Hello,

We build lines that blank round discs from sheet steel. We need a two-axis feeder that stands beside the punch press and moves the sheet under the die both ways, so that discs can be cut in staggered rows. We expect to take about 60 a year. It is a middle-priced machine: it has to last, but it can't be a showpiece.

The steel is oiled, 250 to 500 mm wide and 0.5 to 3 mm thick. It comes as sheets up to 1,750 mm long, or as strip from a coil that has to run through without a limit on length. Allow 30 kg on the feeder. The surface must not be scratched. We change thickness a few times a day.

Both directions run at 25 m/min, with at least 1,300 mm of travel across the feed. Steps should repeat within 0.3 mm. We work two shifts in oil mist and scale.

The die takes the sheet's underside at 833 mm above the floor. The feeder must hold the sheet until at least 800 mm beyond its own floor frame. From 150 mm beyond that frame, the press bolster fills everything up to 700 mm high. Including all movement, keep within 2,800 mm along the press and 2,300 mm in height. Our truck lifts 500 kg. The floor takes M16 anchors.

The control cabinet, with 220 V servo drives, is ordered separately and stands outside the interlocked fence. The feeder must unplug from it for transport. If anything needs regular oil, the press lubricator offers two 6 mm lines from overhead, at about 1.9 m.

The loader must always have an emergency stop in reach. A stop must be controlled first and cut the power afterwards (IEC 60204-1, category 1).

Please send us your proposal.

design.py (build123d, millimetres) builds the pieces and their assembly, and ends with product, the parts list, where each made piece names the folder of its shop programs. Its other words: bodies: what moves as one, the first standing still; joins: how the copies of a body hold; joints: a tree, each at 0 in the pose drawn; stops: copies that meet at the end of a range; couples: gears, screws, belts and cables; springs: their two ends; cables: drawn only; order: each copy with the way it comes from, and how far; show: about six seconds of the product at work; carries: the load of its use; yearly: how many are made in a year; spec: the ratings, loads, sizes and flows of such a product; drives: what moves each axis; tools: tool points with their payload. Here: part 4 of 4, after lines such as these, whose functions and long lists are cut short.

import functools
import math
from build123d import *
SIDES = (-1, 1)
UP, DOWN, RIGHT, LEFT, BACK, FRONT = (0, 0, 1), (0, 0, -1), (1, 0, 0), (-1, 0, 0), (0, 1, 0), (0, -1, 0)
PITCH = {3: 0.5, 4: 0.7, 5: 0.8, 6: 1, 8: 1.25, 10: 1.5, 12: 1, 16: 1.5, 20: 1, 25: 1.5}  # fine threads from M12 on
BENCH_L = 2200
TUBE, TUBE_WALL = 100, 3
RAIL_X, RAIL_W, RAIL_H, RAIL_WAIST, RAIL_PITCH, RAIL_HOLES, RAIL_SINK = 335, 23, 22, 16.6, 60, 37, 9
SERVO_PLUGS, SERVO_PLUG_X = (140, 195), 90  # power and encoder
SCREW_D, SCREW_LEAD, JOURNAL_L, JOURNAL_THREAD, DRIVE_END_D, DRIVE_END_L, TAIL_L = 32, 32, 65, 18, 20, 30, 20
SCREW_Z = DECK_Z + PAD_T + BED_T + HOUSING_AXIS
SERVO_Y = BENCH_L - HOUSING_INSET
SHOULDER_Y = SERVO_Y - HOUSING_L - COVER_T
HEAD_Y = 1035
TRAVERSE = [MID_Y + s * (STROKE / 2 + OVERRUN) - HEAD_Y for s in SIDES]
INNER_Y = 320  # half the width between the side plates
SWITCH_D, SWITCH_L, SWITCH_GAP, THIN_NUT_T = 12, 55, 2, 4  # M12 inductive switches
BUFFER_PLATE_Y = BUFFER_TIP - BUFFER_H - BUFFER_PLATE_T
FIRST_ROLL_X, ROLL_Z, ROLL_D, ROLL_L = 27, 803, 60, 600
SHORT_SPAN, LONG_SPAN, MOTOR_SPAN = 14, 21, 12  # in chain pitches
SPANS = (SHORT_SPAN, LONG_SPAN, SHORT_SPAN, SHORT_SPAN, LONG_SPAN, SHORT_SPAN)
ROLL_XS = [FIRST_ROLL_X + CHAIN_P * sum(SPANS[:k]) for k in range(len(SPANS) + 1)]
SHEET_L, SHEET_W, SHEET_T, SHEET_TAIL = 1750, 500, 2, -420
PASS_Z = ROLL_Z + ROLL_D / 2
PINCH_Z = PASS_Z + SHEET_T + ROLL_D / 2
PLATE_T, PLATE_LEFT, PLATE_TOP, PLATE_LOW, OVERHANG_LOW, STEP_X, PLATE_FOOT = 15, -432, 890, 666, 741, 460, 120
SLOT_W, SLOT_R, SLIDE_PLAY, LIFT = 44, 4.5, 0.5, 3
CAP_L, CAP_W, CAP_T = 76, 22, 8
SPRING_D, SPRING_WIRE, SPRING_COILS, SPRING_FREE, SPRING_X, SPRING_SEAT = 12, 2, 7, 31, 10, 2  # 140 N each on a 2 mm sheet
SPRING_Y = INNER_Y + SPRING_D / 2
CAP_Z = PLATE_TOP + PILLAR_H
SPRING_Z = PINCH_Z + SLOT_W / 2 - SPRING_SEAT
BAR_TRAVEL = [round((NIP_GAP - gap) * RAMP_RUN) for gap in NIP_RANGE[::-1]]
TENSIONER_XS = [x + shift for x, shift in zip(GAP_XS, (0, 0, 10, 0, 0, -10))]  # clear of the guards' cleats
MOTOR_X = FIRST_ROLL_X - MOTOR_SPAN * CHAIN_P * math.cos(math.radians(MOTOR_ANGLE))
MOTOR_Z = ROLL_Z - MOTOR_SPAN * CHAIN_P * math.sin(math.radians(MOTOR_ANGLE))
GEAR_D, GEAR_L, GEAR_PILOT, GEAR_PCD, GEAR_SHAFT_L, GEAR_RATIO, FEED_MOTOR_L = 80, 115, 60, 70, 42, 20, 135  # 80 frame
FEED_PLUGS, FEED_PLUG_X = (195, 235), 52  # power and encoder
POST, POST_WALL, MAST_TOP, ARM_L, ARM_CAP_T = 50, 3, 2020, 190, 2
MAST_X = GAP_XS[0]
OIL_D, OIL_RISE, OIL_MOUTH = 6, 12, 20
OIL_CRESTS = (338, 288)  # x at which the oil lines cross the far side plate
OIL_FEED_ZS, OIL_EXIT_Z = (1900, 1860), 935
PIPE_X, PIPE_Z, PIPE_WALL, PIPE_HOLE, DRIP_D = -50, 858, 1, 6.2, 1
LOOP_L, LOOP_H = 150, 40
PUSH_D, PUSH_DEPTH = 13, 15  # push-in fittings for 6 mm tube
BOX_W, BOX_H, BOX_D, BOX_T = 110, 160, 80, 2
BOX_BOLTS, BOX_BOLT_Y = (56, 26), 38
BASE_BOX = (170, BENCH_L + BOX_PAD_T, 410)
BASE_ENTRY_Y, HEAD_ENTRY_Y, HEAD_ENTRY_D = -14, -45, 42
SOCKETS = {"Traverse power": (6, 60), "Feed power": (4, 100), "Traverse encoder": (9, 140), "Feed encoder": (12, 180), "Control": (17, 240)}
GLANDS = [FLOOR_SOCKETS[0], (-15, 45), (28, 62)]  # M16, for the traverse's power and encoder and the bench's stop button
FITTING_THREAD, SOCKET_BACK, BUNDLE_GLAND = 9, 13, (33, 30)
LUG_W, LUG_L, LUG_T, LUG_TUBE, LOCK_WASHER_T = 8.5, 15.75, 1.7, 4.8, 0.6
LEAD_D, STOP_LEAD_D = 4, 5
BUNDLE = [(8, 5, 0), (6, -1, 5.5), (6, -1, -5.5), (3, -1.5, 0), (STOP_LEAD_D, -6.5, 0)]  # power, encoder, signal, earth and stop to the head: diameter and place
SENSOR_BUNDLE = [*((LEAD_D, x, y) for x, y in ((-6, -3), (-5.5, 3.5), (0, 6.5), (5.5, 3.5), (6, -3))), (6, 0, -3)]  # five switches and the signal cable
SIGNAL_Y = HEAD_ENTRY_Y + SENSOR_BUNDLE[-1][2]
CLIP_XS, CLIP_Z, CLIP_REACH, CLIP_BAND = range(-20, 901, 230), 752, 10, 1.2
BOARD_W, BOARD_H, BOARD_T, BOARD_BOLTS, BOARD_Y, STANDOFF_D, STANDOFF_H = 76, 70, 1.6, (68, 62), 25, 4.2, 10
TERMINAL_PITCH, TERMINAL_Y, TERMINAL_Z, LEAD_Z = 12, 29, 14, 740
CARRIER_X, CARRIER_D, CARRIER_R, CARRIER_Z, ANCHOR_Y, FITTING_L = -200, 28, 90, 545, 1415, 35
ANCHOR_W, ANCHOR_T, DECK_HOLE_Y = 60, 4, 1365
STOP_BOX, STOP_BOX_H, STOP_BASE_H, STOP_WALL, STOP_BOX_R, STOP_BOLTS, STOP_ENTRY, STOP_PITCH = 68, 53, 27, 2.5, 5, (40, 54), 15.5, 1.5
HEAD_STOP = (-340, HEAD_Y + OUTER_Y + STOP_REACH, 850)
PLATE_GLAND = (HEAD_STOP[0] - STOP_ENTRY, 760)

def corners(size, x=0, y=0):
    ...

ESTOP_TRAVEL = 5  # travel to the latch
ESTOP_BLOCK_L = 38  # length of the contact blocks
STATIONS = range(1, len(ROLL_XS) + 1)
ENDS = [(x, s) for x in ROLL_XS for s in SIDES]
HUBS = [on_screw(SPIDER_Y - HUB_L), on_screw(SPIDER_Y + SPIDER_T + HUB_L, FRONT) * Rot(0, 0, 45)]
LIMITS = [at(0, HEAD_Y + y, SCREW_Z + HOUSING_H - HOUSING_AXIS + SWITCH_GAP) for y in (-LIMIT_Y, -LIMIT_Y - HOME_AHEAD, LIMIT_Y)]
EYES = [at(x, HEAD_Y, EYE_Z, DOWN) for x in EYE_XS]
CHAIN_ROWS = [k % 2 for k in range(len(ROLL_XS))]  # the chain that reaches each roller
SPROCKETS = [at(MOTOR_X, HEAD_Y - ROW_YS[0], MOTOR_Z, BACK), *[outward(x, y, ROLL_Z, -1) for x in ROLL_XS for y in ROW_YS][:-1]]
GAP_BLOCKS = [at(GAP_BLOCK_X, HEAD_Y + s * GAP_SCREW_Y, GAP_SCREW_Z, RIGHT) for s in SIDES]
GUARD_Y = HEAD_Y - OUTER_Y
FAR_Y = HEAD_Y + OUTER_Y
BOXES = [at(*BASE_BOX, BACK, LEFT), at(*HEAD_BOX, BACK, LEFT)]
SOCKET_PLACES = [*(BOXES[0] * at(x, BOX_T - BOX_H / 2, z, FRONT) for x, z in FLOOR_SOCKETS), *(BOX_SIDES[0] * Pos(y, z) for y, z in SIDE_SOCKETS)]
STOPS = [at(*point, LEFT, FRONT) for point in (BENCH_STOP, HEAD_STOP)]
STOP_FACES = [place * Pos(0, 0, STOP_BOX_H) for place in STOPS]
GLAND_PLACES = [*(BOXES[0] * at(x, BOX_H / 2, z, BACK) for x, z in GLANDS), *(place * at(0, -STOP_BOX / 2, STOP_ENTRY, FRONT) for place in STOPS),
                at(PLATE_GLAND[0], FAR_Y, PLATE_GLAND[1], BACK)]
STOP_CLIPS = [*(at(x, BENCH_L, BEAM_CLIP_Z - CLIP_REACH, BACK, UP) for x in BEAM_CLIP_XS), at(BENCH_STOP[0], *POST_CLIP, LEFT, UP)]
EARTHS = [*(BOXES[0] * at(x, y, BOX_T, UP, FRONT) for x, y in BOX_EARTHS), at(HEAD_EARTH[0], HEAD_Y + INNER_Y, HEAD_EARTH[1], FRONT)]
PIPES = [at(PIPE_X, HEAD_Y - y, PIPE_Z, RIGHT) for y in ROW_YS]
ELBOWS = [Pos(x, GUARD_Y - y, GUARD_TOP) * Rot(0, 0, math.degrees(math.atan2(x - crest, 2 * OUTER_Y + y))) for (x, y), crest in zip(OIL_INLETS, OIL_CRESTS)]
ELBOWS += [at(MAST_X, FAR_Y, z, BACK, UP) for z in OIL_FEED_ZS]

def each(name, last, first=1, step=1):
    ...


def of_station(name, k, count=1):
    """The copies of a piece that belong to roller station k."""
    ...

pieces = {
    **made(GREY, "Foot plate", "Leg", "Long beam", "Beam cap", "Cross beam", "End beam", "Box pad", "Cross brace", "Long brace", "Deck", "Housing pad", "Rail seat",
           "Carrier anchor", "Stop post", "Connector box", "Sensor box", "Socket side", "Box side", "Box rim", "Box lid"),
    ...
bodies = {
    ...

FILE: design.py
    "head": [*each("Rail block", 4), "Ball nut-1", "Grease nipple-1", "Nut block-1", *each("Nut screw", 8), *each("Saddle shoe", 4), *each("Shoe screw", 16),
             *each("Saddle girder", 2), *each("Sole screw", 8), "Nut plate-1", *each("Saddle dowel", 2), *each("Saddle screw", 4),
             *each("Buffer plate", 2), *each("Buffer screw", 4), *each("Buffer", 4), *each("Switch tab", 2), *each("Proximity switch", 5), *each("Thin nut", 12),
             "Near side plate-1", "Far side plate-1", *each("Plate screw", 12), *each("Plate dowel", 4), *each("Tie rod", 3), *each("Tie screw", 10),
             *each("Flange unit", 14), *each("Unit bearing outer", 14), *each("Unit bolt", 56), "Motor chain-1", *each("Short chain", 4), *each("Long chain", 2),
             *each("Tensioner", 6), *each("Tensioner washer", 12), *each("Tensioner bolt", 12), *each("Chain shoe", 6), *each("Chain shoe screw", 12),
             "Motor plate-1", *each("Motor plate washer", 4), *each("Motor plate screw", 4), *each("Gearbox screw", 4), "Feed gearbox-1", "Feed servo-1",
             *each("Pinch spring", 28), *each("Guide pin", 28), *each("Pillar", 28), *each("Cap plate", 14), *each("Cap screw", 28),
             *each("Bar rest", 28), *each("Bar keeper", 2), *each("Gap block", 2), *each("Gap block screw", 4), *each("Wave washer", 2),
             "Infeed table-1", *each("Bridge table", 2), *each("Switch bracket", 2), *each("Table nut", 7), *each("Table screw", 7), *each("Table rest", 7),
             *each("Edge guide", 2), *each("Guide washer", 4), *each("Guide screw", 4), *each("Cleat", 8), *each("Cleat screw", 16),
             "Deep guard-1", "Guard end-1", "Guard step-1", "Shallow guard-1", "Guard nose-1", *each("Guard screw", 8),
             "Near post-1", "Far post-1", *each("Mast foot", 2), *each("Mast shoe", 2), *each("Mast washer", 4), *each("Mast screw", 4), *each("Mast arm", 2),
             *each("Arm cap", 2), "Mast rail-1", "Tip rail-1", *each("Oil elbow", 4), "Post grommet-1",
             "Sensor box-1", *each("Box side", 3, 2), "Box rim-2", "Box gasket-2", "Box lid-2", *each("Box screw", 8, 5), *each("Lid screw", 12, 7),
             "Sensor gland-1", "Bundle nut-2", *each("Standoff", 4), "Sensor board-1", *each("Board screw", 4), "Carrier fitting-2",
             "Stop bracket-1", *each("Stop bracket screw", 2), "Stop box-2", *each("Stop box screw", 8, 5), "Stop lid-2", "Stop button body-2", "Stop button ring-2",
             "Stop contacts-2", *each("Cable gland", 6, 5), *each("Gland seal", 6, 5), *each("Gland dome", 6, 5), "Gland nut-5",
             *each("Pipe holder", 4), *each("Holder screw", 4), "Inner drip pipe-1", "Outer drip pipe-1", *each("Pipe screw", 8),
             *each("Pipe union", 2), *each("Pipe cap", 2), *each("Cable clip", 5), *each("Clip screw", 5), "Earth lug-3", "Earth washer-3", "Earth screw-3"],
    "screw": ["Ball screw-1", *each("Fixed bearing inner", 2), *each("Bearing spacer", 2), "Lock nut-1", "Floating bearing inner-1", "Circlip-1",
              "Screw hub-1", "Coupling spider-1", "Motor hub-1", *each("Hub key", 2), *each("Hub screw", 2), "Traverse rotor-1"],
    "feed rotor": ["Feed rotor-1"],
    "feed shaft": ["Feed output-1", "Motor key-1", "Sprocket-1", "Sprocket screw-1"],
    "sheet": ["Sheet-1"],
    "stop button": ["Stop button head-1"],
    "infeed stop button": ["Stop button head-2"],
}
joints = [
    {"name": "traverse", "type": "slide", "on": "bench", "moves": "head", "at": [0, HEAD_Y, SCREW_Z], "axis": BACK, "range": TRAVERSE},
    {"name": "screw", "type": "hinge", "on": "bench", "moves": "screw", "at": [0, SHOULDER_Y, SCREW_Z], "axis": BACK},
    {"name": "feed", "type": "hinge", "on": "head", "moves": "feed shaft", "at": [MOTOR_X, GUARD_Y, MOTOR_Z], "axis": BACK},
    {"name": "feed rotor", "type": "hinge", "on": "head", "moves": "feed rotor", "at": [MOTOR_X, GUARD_Y + GEAR_L, MOTOR_Z], "axis": BACK},
    {"name": "sheet", "type": "slide", "on": "head", "moves": "sheet", "at": [FIRST_ROLL_X, HEAD_Y, PASS_Z], "axis": RIGHT, "range": [0, SHEET_L], "comes_out": True},
    *[{"name": name, "type": "slide", "on": body, "moves": name, "at": list(place.position), "axis": RIGHT, "range": [0, ESTOP_TRAVEL]}
      for name, body, place in zip(("stop button", "infeed stop button"), ("bench", "head"), STOP_FACES)],
]
stops = [{"joint": "traverse", "at": TRAVERSE[k], "between": [f"Buffer-{2 * k + 1}", f"Screw housing-{k + 1}"]} for k in (0, 1)]
couples = [
    {"follows": "screw", "drive": "traverse", "ratio": -360 / SCREW_LEAD, "between": ["Ball screw-1", "Ball nut-1"], "unit": True},
    {"follows": "feed rotor", "drive": "feed", "ratio": GEAR_RATIO, "between": ["Feed rotor-1", "Feed output-1"], "unit": True},
]
springs = []
CHAIN_NAMES = ["Motor chain-1", *(f"{'Short' if span == SHORT_SPAN else 'Long'} chain-{SPANS[:k + 1].count(span)}" for k, span in enumerate(SPANS))]

# All welds are MIG, but TIG on the guards and boxes.
# Screws and studs are set with medium thread locker, except at the gap screws, tensioners, edge guides, guards, lids and earth lugs.
welds = [
    *zip(each("Foot plate", 6), each("Leg", 6)), *zip(each("Leg", 6), 3 * each("Long beam", 2)), *zip(each("Leg", 4) + 2 * each("Leg", 6, 5), 2 * each("Long brace", 4)),
    *zip(each("Leg", 4), sorted(2 * each("Cross brace", 2))), *zip(each("Beam cap", 4), 2 * each("Long beam", 2)),
    *zip(each("Leg", 6), 2 * ["Cross beam-1"] + 2 * ["End beam-1"] + 2 * ["Cross beam-3"]), *zip(each("Rail seat", 2), each("Long beam", 2)),
    *[(a, b) for a in (*each("Cross beam", 4), "End beam-1", "Deck-1") for b in each("Long beam", 2)],
    *zip(sorted(2 * each("Housing pad", 2)), ("Cross beam-1", "Cross beam-2", "Cross beam-4", "End beam-1")), ("Carrier anchor-1", "Deck-1"), ("Box pad-1", "End beam-1"),
    ("Stop post-1", "Long beam-1"), *zip(each("Switch tab", 2), each("Buffer plate", 2)),
    *[(name, "Connector box-1") for name in ("Socket side-1", "Box side-1", "Box rim-1")], *[(name, "Sensor box-1") for name in (*each("Box side", 3, 2), "Box rim-2")],
    *zip(("Socket side-1", *each("Box side", 3)), sorted(2 * each("Box rim", 2))),
    *zip(each("Drive journal", 7), each("Roller tube", 7)), *zip(each("Tail journal", 7), each("Roller tube", 7)),
    *zip(each("Pinch journal", 14), sorted(2 * each("Pinch core", 7))), *zip(each("Switch bracket", 2), ("Infeed table-1", "Bridge table-2")),
    ("Guard end-1", "Deep guard-1"), ("Guard step-1", "Deep guard-1"), ("Guard nose-1", "Shallow guard-1"),
    *[(post, other) for k, post in ((1, "Near post-1"), (2, "Far post-1")) for other in (f"Mast shoe-{k}", f"Mast arm-{k}", "Mast rail-1")],
    *[(f"Mast arm-{k}", other) for k in (1, 2) for other in (f"Arm cap-{k}", "Tip rail-1")],
]
presses = [
    *zip(each("Housing dowel", 4), sorted(2 * each("Housing pad", 2))), *zip(each("Standoff", 4), 4 * ["Sensor box-1"]),
    *[(pin, f"Cap plate-{k // 2 + 1}") for k, pin in enumerate(each("Guide pin", 28))], ("Floating bearing inner-1", "Ball screw-1"),
    *zip(each("Plate dowel", 4), sorted(2 * each("Saddle girder", 2))), *zip(each("Saddle dowel", 2), each("Saddle girder", 2)),
    *zip(each("Table nut", 7), 3 * ["Infeed table-1"] + sorted(2 * each("Bridge table", 2))),
    *zip(each("Pinch bearing inner", 14), each("Pinch journal", 14)),
    # No press fits: these are pushed on by hand, and grip by a toothed collet that can be released
    *zip([*each("Pipe union", 2), *each("Pipe cap", 2)], 2 * ["Inner drip pipe-1", "Outer drip pipe-1"]),
]
snaps = [("Grommet-1", "Deck-1"), ("Post grommet-1", "Far post-1")]
clamps = [("Screw hub-1", "Ball screw-1"), ("Motor hub-1", "Traverse rotor-1")]
covers = [*zip(each("Roller sleeve", 7), each("Roller tube", 7)), *zip(each("Pinch sleeve", 7), each("Pinch core", 7))]
joins = [[a, b, kind] for kind, pairs in (("weld", welds), ("press", presses), ("snap", snaps), ("clamp", clamps), ("overmould", covers)) for a, b in pairs]

GAP_RATIO = -PITCH[8] / 360
GAP_TURNS = [round(travel / GAP_RATIO) for travel in BAR_TRAVEL[::-1]]
for k, side, place in zip((1, 2), ("near", "far"), GAP_BLOCKS):
    bar, screw, raised = f"{side} gap bar", f"{side} gap screw", {f"lift {n}": LIFT for n in STATIONS}
    bodies[bar], bodies[screw] = [f"Gap bar-{k}", f"Gap lug-{k}"], [f"Gap screw-{k}", f"Gap nut-{k}"]
    joints += [
        {"name": screw, "type": "hinge", "on": "head", "moves": screw, "at": list(place.position), "axis": RIGHT, "range": GAP_TURNS, "after": raised,
         "holds_by": [f"Wave washer-{k}", f"Gap screw-{k}"]},
        {"name": bar, "type": "slide", "on": "head", "moves": bar, "at": list(place.position), "axis": RIGHT, "range": BAR_TRAVEL}]
    couples.append({"follows": bar, "drive": screw, "ratio": GAP_RATIO, "between": [f"Gap lug-{k}", f"Gap screw-{k}"]})
    stops += [{"joint": bar, "at": end, "between": [f"Gap lug-{k}", f"{name}-{k}"]} for end, name in zip(BAR_TRAVEL, ("Gap nut", "Bar keeper"))]

for k, x, row in zip(STATIONS, ROLL_XS, CHAIN_ROWS):
    last = min(2 * k + 1, len(SPROCKETS))
    # Each flange unit's inner ring is locked to its journal by two grub screws, which are drawn as part of the ring
    bodies[f"roller {k}"] = [f"Roller tube-{k}", f"Roller sleeve-{k}", f"Drive journal-{k}", f"Tail journal-{k}", f"Roller key-{k}", f"Roller circlip-{k}", *of_station("Unit bearing inner", k, 2),
                             *each("Sprocket", last, 2 * k), *each("Sprocket screw", last, 2 * k)]
    bodies[f"holder {k}"] = [*of_station("Slide block", k, 2), *of_station("Pinch bearing outer", k, 2)]
    bodies[f"pinch roller {k}"] = [f"Pinch core-{k}", f"Pinch sleeve-{k}", *of_station("Pinch journal", k, 2), *of_station("Pinch bearing inner", k, 2)]
    joints += [
        {"name": f"roller {k}", "type": "hinge", "on": "head", "moves": f"roller {k}", "at": [x, HEAD_Y, ROLL_Z], "axis": BACK},
        {"name": f"lift {k}", "type": "slide", "on": "head", "moves": f"holder {k}", "at": [x, HEAD_Y, PINCH_Z], "axis": UP, "range": [-SHEET_T, LIFT],
         "after": {"sheet": SHEET_L, "near gap screw": GAP_TURNS[0], "far gap screw": GAP_TURNS[0]}},
        {"name": f"pinch roller {k}", "type": "hinge", "on": f"holder {k}", "moves": f"pinch roller {k}", "at": [x, HEAD_Y, PINCH_Z], "axis": BACK}]
    stops += [{"joint": f"lift {k}", "at": LIFT, "between": [f"Slide block-{2 * k}", f"Guide pin-{4 * k}"]},
              {"joint": f"lift {k}", "at": -SHEET_T, "between": [f"Pinch sleeve-{k}", f"Roller sleeve-{k}"]}]
    couples.append({"follows": f"roller {k}", "drive": f"roller {k - 1}" if k > 1 else "feed", "belt": CHAIN_NAMES[k - 1],
                    "between": [f"Sprocket-{2 * k + row}", f"Sprocket-{max(2 * k - 2 + row, 1)}"]})
    springs += [{"copy": copy, "from": [f"holder {k}", [x + i * SPRING_X, HEAD_Y + s * SPRING_Y, SPRING_Z]], "to": ["head", [x + i * SPRING_X, HEAD_Y + s * SPRING_Y, CAP_Z]]}
                for copy, (s, i) in zip(of_station("Pinch spring", k, 4), corners((2, 2)))]


# ---- Cables

def run(body, radius, *way):
    """Points and directions along straight lengths with round bends."""
    way = [Vector(p) for p in way]
    heads = [(b - a).normalized() for a, b in zip(way, way[1:])]
    marks = [(way[0], heads[0])]
    for corner, a, b in zip(way[1:], heads, heads[1:]):
        setback = radius * math.tan(math.radians(a.get_angle(b) / 2))
        marks += [(corner - a * setback, a), (corner + b * setback, b)]
    return [[body, list(p), list(d)] for p, d in [*marks, (way[-1], heads[-1])]]


def spot(place, *point):
    return (place * Pos(*point)).position


def carrier(dx=0, inward=0):
    """The rolling loop from the deck to the head, long enough for the far end of the traverse."""
    x, r, z = CARRIER_X + dx, CARRIER_R - inward, CARRIER_Z + CARRIER_R
    y = (ANCHOR_Y + FAR_Y + TRAVERSE[1] + FAR_Y - ANCHOR_Y) / 2 + 2 * FITTING_L
    return [["bench", [x, ANCHOR_Y + FITTING_L, z - r], BACK], ["bench", [x, y, z - r], BACK], ["head", [x, y, z + r], FRONT], ["head", [x, FAR_Y + FITTING_L, z + r], FRONT]]


def head_cable(k, finish, start, height, reach, end):
    """One of the bundle: from a height over the connector box's gland, under the deck, through the carrier and straight on for a reach."""
    d, dx, inward = BUNDLE[k]
    inside, top = spot(BOXES[0], -dx, BASE_ENTRY_Y - inward, height), CARRIER_Z + 2 * CARRIER_R - inward
    lane, rise, turn = CARRIER_X + dx, DECK_HOLE_Y - inward, BENCH_L - 2 * TUBE - dx
    fixed = run("bench", 3 * d, *start, inside, (inside.X, turn, inside.Z), (lane, turn, inside.Z), (lane, rise, inside.Z),
                (lane, rise, CARRIER_Z + inward), (lane, ANCHOR_Y, CARRIER_Z + inward))
    return {"d": d, "finish": finish, "through": fixed + carrier(dx, inward) + run("head", 3 * d, (lane, FAR_Y, top), (lane, FAR_Y - reach, top), *end)}


def from_socket(k, x=0, y=0, straight=15):
    return [spot(SOCKET_PLACES[k], x, y, -z) for z in (SOCKET_BACK, SOCKET_BACK + straight)]


def from_lug(k):
    return [spot(EARTHS[k], x, 0, LUG_TUBE / 2) for x in (LUG_L, LUG_L + 10)]


def servo_cable(d, finish, k, start):
    gland, y = GLAND_PLACES[k].position, SERVO_Y + SERVO_PLUGS[k]
    return {"d": d, "finish": finish, "through": run("bench", 3 * d, *start, (gland.X, gland.Y, SCREW_Z), (gland.X, y, SCREW_Z), (SERVO_PLUG_X, y, SCREW_Z))}


def to_stop(k):
    """Up through a stop station's gland to its contact blocks."""
    return [spot(STOPS[k], 0, -y, STOP_ENTRY) for y in (HEAD_STOP[2] - PLATE_GLAND[1], ESTOP_BLOCK_L / 2)]


def bench_stop_cable():
    """Out of the connector box's top, along the end beam and up the post."""
    (x, z), over = GLANDS[2], spot(GLAND_PLACES[2], 0, 0, 45)
    first, _, last = [spot(place, 0, 0, STOP_LEAD_D / 2 + CLIP_BAND) for place in STOP_CLIPS]
    beside = BASE_BOX[0] - BOX_W / 2 - 15
    way = [*from_socket(4, 0, 6, 20), spot(BOXES[0], x, BOX_BOLT_Y, z), over, (beside, first.Y, over.Z), (beside, first.Y, first.Z), (last.X, first.Y, first.Z),
           last + Vector(FRONT) * 50, last + Vector(BACK) * 25, *to_stop(0)]
    return {"d": STOP_LEAD_D, "finish": "yellow plastic", "through": run("bench", 3 * STOP_LEAD_D, *way)}


def feed_plug(k):
    x, y = MOTOR_X - FEED_PLUG_X, GUARD_Y + FEED_PLUGS[k]
    return [(x - 45 + 15 * k, y, MOTOR_Z), (x, y, MOTOR_Z)]


def switch_cable(k, place):
    """From a switch through the far side plate to its terminal on the board; the sheet-end switch's lead runs through the clips."""
    lead, u, v, x = spot(place, 0, 0, SWITCH_L), SENSOR_BUNDLE[k][1], HEAD_ENTRY_Y + SENSOR_BUNDLE[k][2], (k - 2) * TERMINAL_PITCH
    inside, z, wall = spot(BOXES[1], u, v, -90), LEAD_Z + LEAD_D * k, HEAD_Y + INNER_Y - CLIP_BAND - LEAD_D / 2
    way = [(lead.X, lead.Y, z), (inside.X, HEAD_Y + BUFFER_PLATE_Y, z)]
    if lead.X > CLIP_XS[-1]:
        way = [(lead.X, lead.Y, CLIP_Z), (lead.X, wall, CLIP_Z), (CLIP_XS[0] - 20, wall, CLIP_Z), (CLIP_XS[0] - 40, inside.Y - 20, inside.Z - 30)]
    board = [spot(BOXES[1], u, v, TERMINAL_Z + 12), spot(BOXES[1], x, BOARD_Y - TERMINAL_Y, TERMINAL_Z)]
    return {"d": LEAD_D, "finish": "grey plastic", "through": run("head", 3 * LEAD_D, lead, *way, inside, *board)}


def oil_line(k):
    """Down the far post, over the rollers and into the chain guard."""
    x, r, low = MAST_X + (OIL_D / 2 + 0.2) * SIDES[k], 3 * OIL_D, PLATE_TOP - 40 + 10 * k
    inside, behind = FAR_Y - POST + 16, FAR_Y + 40
    way = [spot(ELBOWS[2 + k], 0, 0, -FITTING_THREAD), (x + 5 * SIDES[k], inside, OIL_FEED_ZS[k]), (x, inside, OIL_EXIT_Z), (x, behind, OIL_EXIT_Z), (x, behind, low),
           (OIL_CRESTS[k], behind, low), (OIL_CRESTS[k], behind, CAP_Z + CAP_T + 4),
           spot(ELBOWS[k], 0, LOOP_L, OIL_RISE + k * (OIL_D + 1)), spot(ELBOWS[k], 0, OIL_MOUTH, OIL_RISE)]
    return {"d": OIL_D, "finish": "white plastic", "through": run("head", r, *way)}

def oil_hose(k):
    """Inside the guard, from an elbow to a drip pipe; its loop lets the guard be drawn off far enough to unplug it."""
    mouth, pipe, bight, low = spot(ELBOWS[k], 0, 0, PUSH_DEPTH - FITTING_THREAD), PIPES[k], PIPE_X - LOOP_L, PIPE_Z - LOOP_H
    way = [mouth, *[(x, mouth.Y, z) for x, z in ((mouth.X, PIPE_Z), (PIPE_X - LOOP_H, PIPE_Z), (bight + LOOP_H, low), (bight, low))],
           (bight, pipe.position.Y, PIPE_Z), spot(pipe, 0, 0, -3)]
    return {"d": OIL_D, "finish": "white plastic", "through": run("head", 3 * OIL_D, *way)}


# ---- Order of assembly

def put(copies, way=UP, travel=60, **more):
    return {"put": [copies] if isinstance(copies, str) else list(copies), "from": list(way), "travel": travel, **more}


def group(name, first, *steps):
    return {"group": name, "steps": [{"put": [first] if isinstance(first, str) else first}, *steps]}


def table_nuts(first, last):
    return put(each("Table nut", last, first), FRONT, 10)


def gland_parts(k):
    return [f"Cable gland-{k}", f"Gland seal-{k}", f"Gland dome-{k}"]


def bearing(name, *numbers):
    return [f"{name} bearing {ring}-{k}" for k in numbers for ring in ("outer", "inner")]


order = [
    {"put": each("Foot plate", 6)}, put(each("Leg", 6)), put(each("Cross brace", 2), UP, 400), put(each("Long brace", 4), UP, 400),
    put(each("Long beam", 2)), put(each("Beam cap", 2), FRONT), put(each("Beam cap", 4, 3), BACK), put([*each("Cross beam", 4), "End beam-1"], UP, 200), put("Box pad-1", BACK),
    put(each("Housing pad", 2)), put("Deck-1"), put(each("Rail seat", 2)), put("Carrier anchor-1"), put("Stop post-1", LEFT),
    {"put": [*each("Rail bed", 2), *each("Housing bed", 2)], "in_place": "poured"},
    put(each("Rail", 2)), put(each("Rail screw", 2 * RAIL_HOLES)), put(each("Rail block", 4, 2, 2), FRONT, 1370), put(each("Rail block", 3, 1, 2), FRONT, 830),
    put("Grommet-1"), put("Carrier fitting-1", BACK),
    group("screw", ["Ball screw-1", "Ball nut-1"], put("Nut block-1", BACK, 1200), put(each("Nut screw", 4), FRONT), put("Grease nipple-1", DOWN),
          put("Bearing spacer-1", BACK, 120), put("Bearing cover-2", BACK, 120), put(bearing("Fixed", 1), BACK, 120), put(bearing("Fixed", 2), BACK, 120),
          put("Bearing spacer-2", BACK, 120), put("Lock nut-1", BACK), put("Hub key-1", RIGHT, 20), put("Screw housing-2", BACK, 200), put(each("Cover screw", 8, 5), FRONT),
          put("Bearing cover-1", FRONT), put(bearing("Floating", 1), FRONT), put("Circlip-1", FRONT), put("Screw housing-1", FRONT, 200), put(each("Cover screw", 4), BACK)),
    put("@screw", UP, 200), put(each("Housing dowel", 4)), put(each("Housing washer", 8)), put(each("Housing bolt", 8)),
    put("Screw hub-1", BACK, 150), put("Hub screw-1", UP, 80), put("Coupling spider-1", BACK, 150), put("Motor hub-1", BACK, 150),
    group("servo", ["Traverse servo-1", "Traverse rotor-1"], put("Hub key-2", -HUBS[1].x_axis.direction, 20)),
    put("@servo", BACK, 100), put(each("Servo screw", 4), BACK, 200), put("Hub screw-2", HUBS[1].y_axis.direction, 100),
]
for k in (1, 2):
    order += [group(f"girder {k}", f"Saddle girder-{k}", put(f"Plate dowel-{2 * k - 1}", FRONT), put(f"Plate dowel-{2 * k}", BACK), put(f"Saddle dowel-{k}"),
                    put(of_station("Saddle shoe", k, 2), DOWN), put(of_station("Sole screw", k, 4), DOWN)), put(f"@girder {k}")]
order += [put("Nut plate-1"), put(each("Saddle screw", 4)), put(each("Shoe screw", 16), UP, 130), put(each("Nut screw", 8, 5))]
for k, way, first, last in ((1, FRONT, 1, 2), (2, BACK, 3, 3)):
    order += [group(f"buffers {k}", f"Buffer plate-{k}", put(f"Switch tab-{k}"), put(each("Proximity switch", last, first)),
                    put(each("Thin nut", 2 * last, 2 * first - 1, 2)), put(each("Thin nut", 2 * last, 2 * first, 2), DOWN), put(of_station("Buffer", k, 2), way)),
              put(f"@buffers {k}"), put(of_station("Buffer screw", k, 2), way, 150)]
order += [
    put("Far side plate-1", BACK), put(each("Plate screw", 12, 7), BACK), put([*each("Tie rod", 3), "Mast foot-2"], FRONT), put(each("Tie screw", 10, 6), BACK),
    put("Near side plate-1", FRONT), put(each("Plate screw", 6), FRONT), put("Mast foot-1", BACK), put(each("Tie screw", 5), FRONT),
    put(each("Bar rest", 14), BACK), put(each("Bar rest", 28, 15), FRONT),
    put(each("Cable clip", 5), FRONT), put(each("Clip screw", 5), FRONT), *[put(f"Earth {name}-3", FRONT) for name in ("lug", "washer", "screw")],
    *[put([f"Flange unit-{2 * k - 1}", *bearing("Unit", 2 * k - 1)], FRONT) for k in STATIONS], put(each("Unit bolt", 28), FRONT),
]
for k in STATIONS:
    order += [group(f"roller {k}", f"Roller tube-{k}", put(f"Drive journal-{k}", FRONT), put(f"Tail journal-{k}", BACK), put(f"Roller sleeve-{k}", BACK, 700)),
              put(f"@roller {k}", BACK, 800), put([f"Flange unit-{2 * k}", *bearing("Unit", 2 * k)], BACK)]
order += [
    put(each("Unit bolt", 56, 29), BACK), put(each("Roller circlip", 7), BACK, 20),
    put("Motor plate-1", FRONT), put(each("Motor plate washer", 4), FRONT), put(each("Motor plate screw", 4), FRONT),
    put(["Feed gearbox-1", "Feed servo-1", "Feed rotor-1", "Feed output-1"], BACK, 80), put(each("Gearbox screw", 4), FRONT),
    put(["Motor key-1", *each("Roller key", 7)], RIGHT, 20), put(["Sprocket-1", *each("Sprocket", 14, 2, 2)], FRONT, 80), put(each("Sprocket", 13, 3, 2), FRONT),
    put(each("Sprocket screw", 14), RIGHT, 30),
    group("infeed", "Infeed table-1", put("Switch bracket-1", DOWN), table_nuts(1, 3), put("Proximity switch-4", DOWN), put("Thin nut-7"), put("Thin nut-8", DOWN),
          put(each("Edge guide", 2)), put(each("Guide washer", 4), DOWN), put(each("Guide screw", 4), DOWN)),
    group("first bridge", "Bridge table-1", table_nuts(4, 5)),
    group("last bridge", "Bridge table-2", put("Switch bracket-2", DOWN), table_nuts(6, 7), put("Proximity switch-5", DOWN), put("Thin nut-9"), put("Thin nut-10", DOWN)),
    put("@infeed", UP, 150), put("@first bridge", UP, 150), put("@last bridge", UP, 150), put(each("Table screw", 7), BACK),
    {"put": each("Table rest", 3), "path": [[0, 30, 0], [0, 0, -12], [-450, 0, 0]]}, {"put": each("Table rest", 7, 4), "path": [[0, 30, 0], [0, 0, -80]]},
]
for k, inward in ((1, BACK), (2, FRONT)):
    order += [group(f"gap bar {k}", f"Gap bar-{k}", put(f"Gap lug-{k}")), put(f"@gap bar {k}", LEFT, 1800), put(f"Bar keeper-{k}", inward),
              group(f"gap screw {k}", f"Gap block-{k}", put(f"Wave washer-{k}", LEFT), put(f"Gap screw-{k}", LEFT, 110), put(f"Gap nut-{k}", RIGHT, 80)),
              put(f"@gap screw {k}", LEFT), put(of_station("Gap block screw", k, 2), inward)]
for k in range(1, len(TENSIONER_XS) + 1):
    order += [group(f"tensioner {k}", f"Tensioner-{k}", put(f"Chain shoe-{k}", DOWN), put(of_station("Chain shoe screw", k, 2), DOWN)), put(f"@tensioner {k}", FRONT)]
order += [
    put(each("Tensioner washer", 12), FRONT), put(each("Tensioner bolt", 12), FRONT),
    *[{"put": [chain], "in_place": "opened"} for chain in CHAIN_NAMES], put(each("Cleat", 8), FRONT, 120), put(each("Cleat screw", 16), FRONT, 120),
    put(each("Pipe holder", 4), FRONT), put(each("Holder screw", 4), BACK), put(["Inner drip pipe-1", "Outer drip pipe-1"], RIGHT, 1250),
    put(each("Pipe screw", 8), UP, 20), put(each("Pipe union", 2), LEFT, 30), put(each("Pipe cap", 2), RIGHT, 30),
]
for k in STATIONS:
    near, far = 2 * k - 1, 2 * k
    order += [group(f"pinch {k}", f"Pinch core-{k}", put(f"Pinch journal-{near}", FRONT), put(f"Pinch journal-{far}", BACK), put(f"Pinch sleeve-{k}", BACK, 650),
                    put(bearing("Pinch", near), FRONT), put(bearing("Pinch", far), BACK), put(f"Slide block-{near}", FRONT), put(f"Slide block-{far}", BACK)),
              put(f"@pinch {k}", UP, 100)]
order += [put(each("Pinch spring", 28)), put(each("Pillar", 28))]
for k in range(1, len(ENDS) + 1):
    order += [group(f"cap {k}", f"Cap plate-{k}", put(of_station("Guide pin", k, 2), DOWN)), put(f"@cap {k}")]
order += [
    put(each("Cap screw", 28)),
    group("mast", "Mast rail-1", put("Near post-1", FRONT), put("Far post-1", BACK), put(each("Mast shoe", 2), DOWN), put(each("Mast arm", 2)),
          put("Tip rail-1", DOWN), put(each("Arm cap", 2), RIGHT), put("Post grommet-1", BACK), put(each("Oil elbow", 4, 3), BACK)),
    put("@mast", UP, 100), put(each("Mast washer", 4)), put(each("Mast screw", 4)),
    group("deep guard", "Deep guard-1", put("Guard end-1", LEFT), put("Guard step-1", RIGHT), put(each("Oil elbow", 2)), put(each("Thin nut", 12, 11), DOWN)),
    group("shallow guard", "Shallow guard-1", put("Guard nose-1", RIGHT)),
    put("@deep guard", FRONT, 120), put("@shallow guard", FRONT, 120), put(each("Guard screw", 8, 2, 2)), put(each("Guard screw", 7, 1, 2), DOWN, 30),
    put("Carrier fitting-2", BACK), put(gland_parts(6), BACK),
    group("sensor box", "Sensor box-1", put(each("Box side", 3, 2), BACK, 100), put("Box rim-2", BACK), put(each("Standoff", 4), FRONT),
          put("Sensor gland-1", FRONT), put("Bundle nut-2", BACK, 100)),
    put("@sensor box", BACK), put(each("Box screw", 8, 5), BACK, 100), put("Sensor board-1", BACK, 100), put(each("Board screw", 4), BACK, 100),
    group("connector box", "Connector box-1", put(["Socket side-1", "Box side-1"], BACK, 100), put("Box rim-1", BACK), put("Bundle gland-1", FRONT), put("Bundle nut-1", BACK, 100),
          *[put(gland_parts(k)) for k in (1, 2, 3)], put(each("Gland nut", 3), DOWN, 30),
          *[put(f"{name} socket-1", -place.z_axis.direction, 20) for name, place in zip(SOCKETS, SOCKET_PLACES)],
          put(each("Socket nut", 2), DOWN), put(each("Socket nut", 5, 3), LEFT)),
    put("@connector box", BACK), put(each("Box screw", 4), BACK, 100), *[put(each(f"Earth {name}", 2), BACK, 100) for name in ("lug", "washer", "screw")],
    put(each("Box gasket", 2), BACK), put(each("Box lid", 2), BACK), put(each("Lid screw", 12), BACK),
    put(each("Stop clip", 2), BACK), put(each("Clip screw", 7, 6), BACK), put("Stop clip-3", LEFT), put("Clip screw-8", LEFT),
    put("Stop bracket-1", BACK), put(each("Stop bracket screw", 2), BACK),
]
for k in (1, 2):
    order += [group(f"stop box {k}", f"Stop box-{k}", put(gland_parts(3 + k), DOWN), put(f"Gland nut-{3 + k}", UP, 20)),
              group(f"stop lid {k}", f"Stop lid-{k}", put([f"Stop button body-{k}", f"Stop button head-{k}"], LEFT), put(f"Stop button ring-{k}", RIGHT), put(f"Stop contacts-{k}", RIGHT)),
              put(f"@stop box {k}", LEFT), put(of_station("Stop box screw", k, 4), LEFT), put(f"@stop lid {k}", LEFT)]
order.append(put("Sheet-1", LEFT, 1800))


def stroke(traverse, feed, seconds=0.5):
    idlers = {f"pinch roller {k}": -feed for k in STATIONS}
    return {"move": {"traverse": traverse, "feed": feed, "sheet": math.radians(feed) * ROLL_D / 2, **idlers}, "seconds": seconds}


SPEED = 25000 / 60  # mm a second on both axes
product = {
    "name": "Two-axis roll feeder for a punch press",
    "yearly": 60,
    "pieces": pieces, "bodies": bodies, "joins": joins, "joints": joints, "stops": stops, "couples": couples, "springs": springs, "order": order,
    # Traverse: 10 and 25 N m on a lead of 32 at 90%. Feed: 2.4 and 7.2 N m through 20:1 at 90%.
    "drives": [{"joint": "traverse", "by": ["Traverse servo-1", "Traverse rotor-1"], "rated": 1760, "peak": 4400, "speed": round(SPEED), "brake": True},
               {"joint": "feed", "by": ["Feed servo-1", "Feed rotor-1"], "rated": 43, "peak": 129, "speed": round(math.degrees(2 * SPEED / ROLL_D)), "brake": False}],
    "tools": [{"on": "Roller tube-7", "at": [ROLL_XS[-1], HEAD_Y, PASS_Z], "payload_kg": 30}],
    # Unanchored, and on its four corner feet alone, it tips at 14.5 degrees empty, at 12 with the payload spread over the rollers and at 8.5 with all of it on the last.
    "carries": [{"on": ["Roller tube-7"], "newtons": 300}],
    # The cabinet (380 V, 3 kVA), with breakers, contactor, both drives and a stop button of its own, stands outside the fence; its five leads plug into the connector box.
    # 220 V, 6 A (15 A peak) from the traverse drive, with earth, and 24 V, 0.9 A from its brake output: Traverse power socket, orange cable, traverse servo and its brake.
    # 220 V, 3 A (9 A peak) from the feed drive, with earth: Feed power socket, orange cable through the carrier, feed servo.
    # 5 V, 0.2 A from each drive: the two encoder sockets, black cables, the two encoders.
    # 24 V, 0.5 A from the cabinet's supply: Control socket, grey cable through the carrier, sensor board, and from there the near limit, home,
    #   far limit, sheet-in and sheet-end switches, which answer on five controller inputs.
    # Both contacts of each stop button go by a yellow cable and the Control socket, in series, to the two channels of the safety relay.
    # A stop is of category 1 (IEC 60204-1): the relay drops the press clutch, both drives ramp down (the head in 12 mm), and after 0.2 s their torque and the brake's 24 V are cut.
    # If the supply fails, the brake's springs and the drives' dynamic brakes stop the head in about 30 mm.
    # After a stop or a loss of supply that relay stays off until it is reset. Nips, screw and rails lie open: the feeder works inside the press's interlocked fence.
    # Earth: from the Traverse power socket to Earth lug-1 on box and bench, and from Earth lug-2 through the carrier to Earth lug-3 on the head; each motor has its cable's earth core.
    "cables": [
        servo_cable(10, "orange plastic", 0, from_socket(0)[:1]), servo_cable(6, "black plastic", 1, from_socket(2, straight=BOX_W / 2 - BOX_T - SOCKET_BACK - GLANDS[1][0])),
        head_cable(0, "orange plastic", from_socket(1), 42, 120, feed_plug(0)), head_cable(1, "black plastic", from_socket(3), 34, 300, feed_plug(1)),
        head_cable(2, "grey plastic", from_socket(4, 4, -2), 34, 70, [spot(BOXES[1], *point) for point in
                   ((50, -25, -70), (35, -90, -70), (0, SIGNAL_Y, -70), (0, SIGNAL_Y, 50), (0, BOARD_Y + TERMINAL_Y, 50), (0, BOARD_Y + TERMINAL_Y, TERMINAL_Z))]),
        head_cable(3, "green and yellow plastic", [*from_lug(1), spot(EARTHS[1], 35, 0, 58)], 60, 100, [spot(EARTHS[2], 25, 20, 85), *from_lug(2)[::-1]]),
        head_cable(4, "yellow plastic", from_socket(4, -4, -2, 8), 28, 70, [spot(GLAND_PLACES[-1], 0, 0, -70), *to_stop(1)]), bench_stop_cable(),
        {"d": CARRIER_D, "finish": "black plastic", "through": carrier()},
        *[switch_cable(k, place) for k, place in enumerate(LIMITS + EYES)],
        {"d": 3, "finish": "green and yellow plastic", "through": run("bench", 9, *from_socket(0, -7, 0, 65), *from_lug(0)[::-1])},
        # The press's timed lubricator feeds the two elbows on the mast from overhead; their mouths face the press.
        oil_line(0), oil_line(1), oil_hose(0), oil_hose(1)],
    "show": [stroke(-450, 0, 1.2), stroke(350, 480, 2), stroke(180, 480), stroke(10, 480), stroke(95, 760), stroke(265, 760), stroke(350, 1040), stroke(180, 1040),
             stroke(180, 1800, 1)],
    "spec": {"grams": 465000, "volts": 220, "watts": 2250},
}
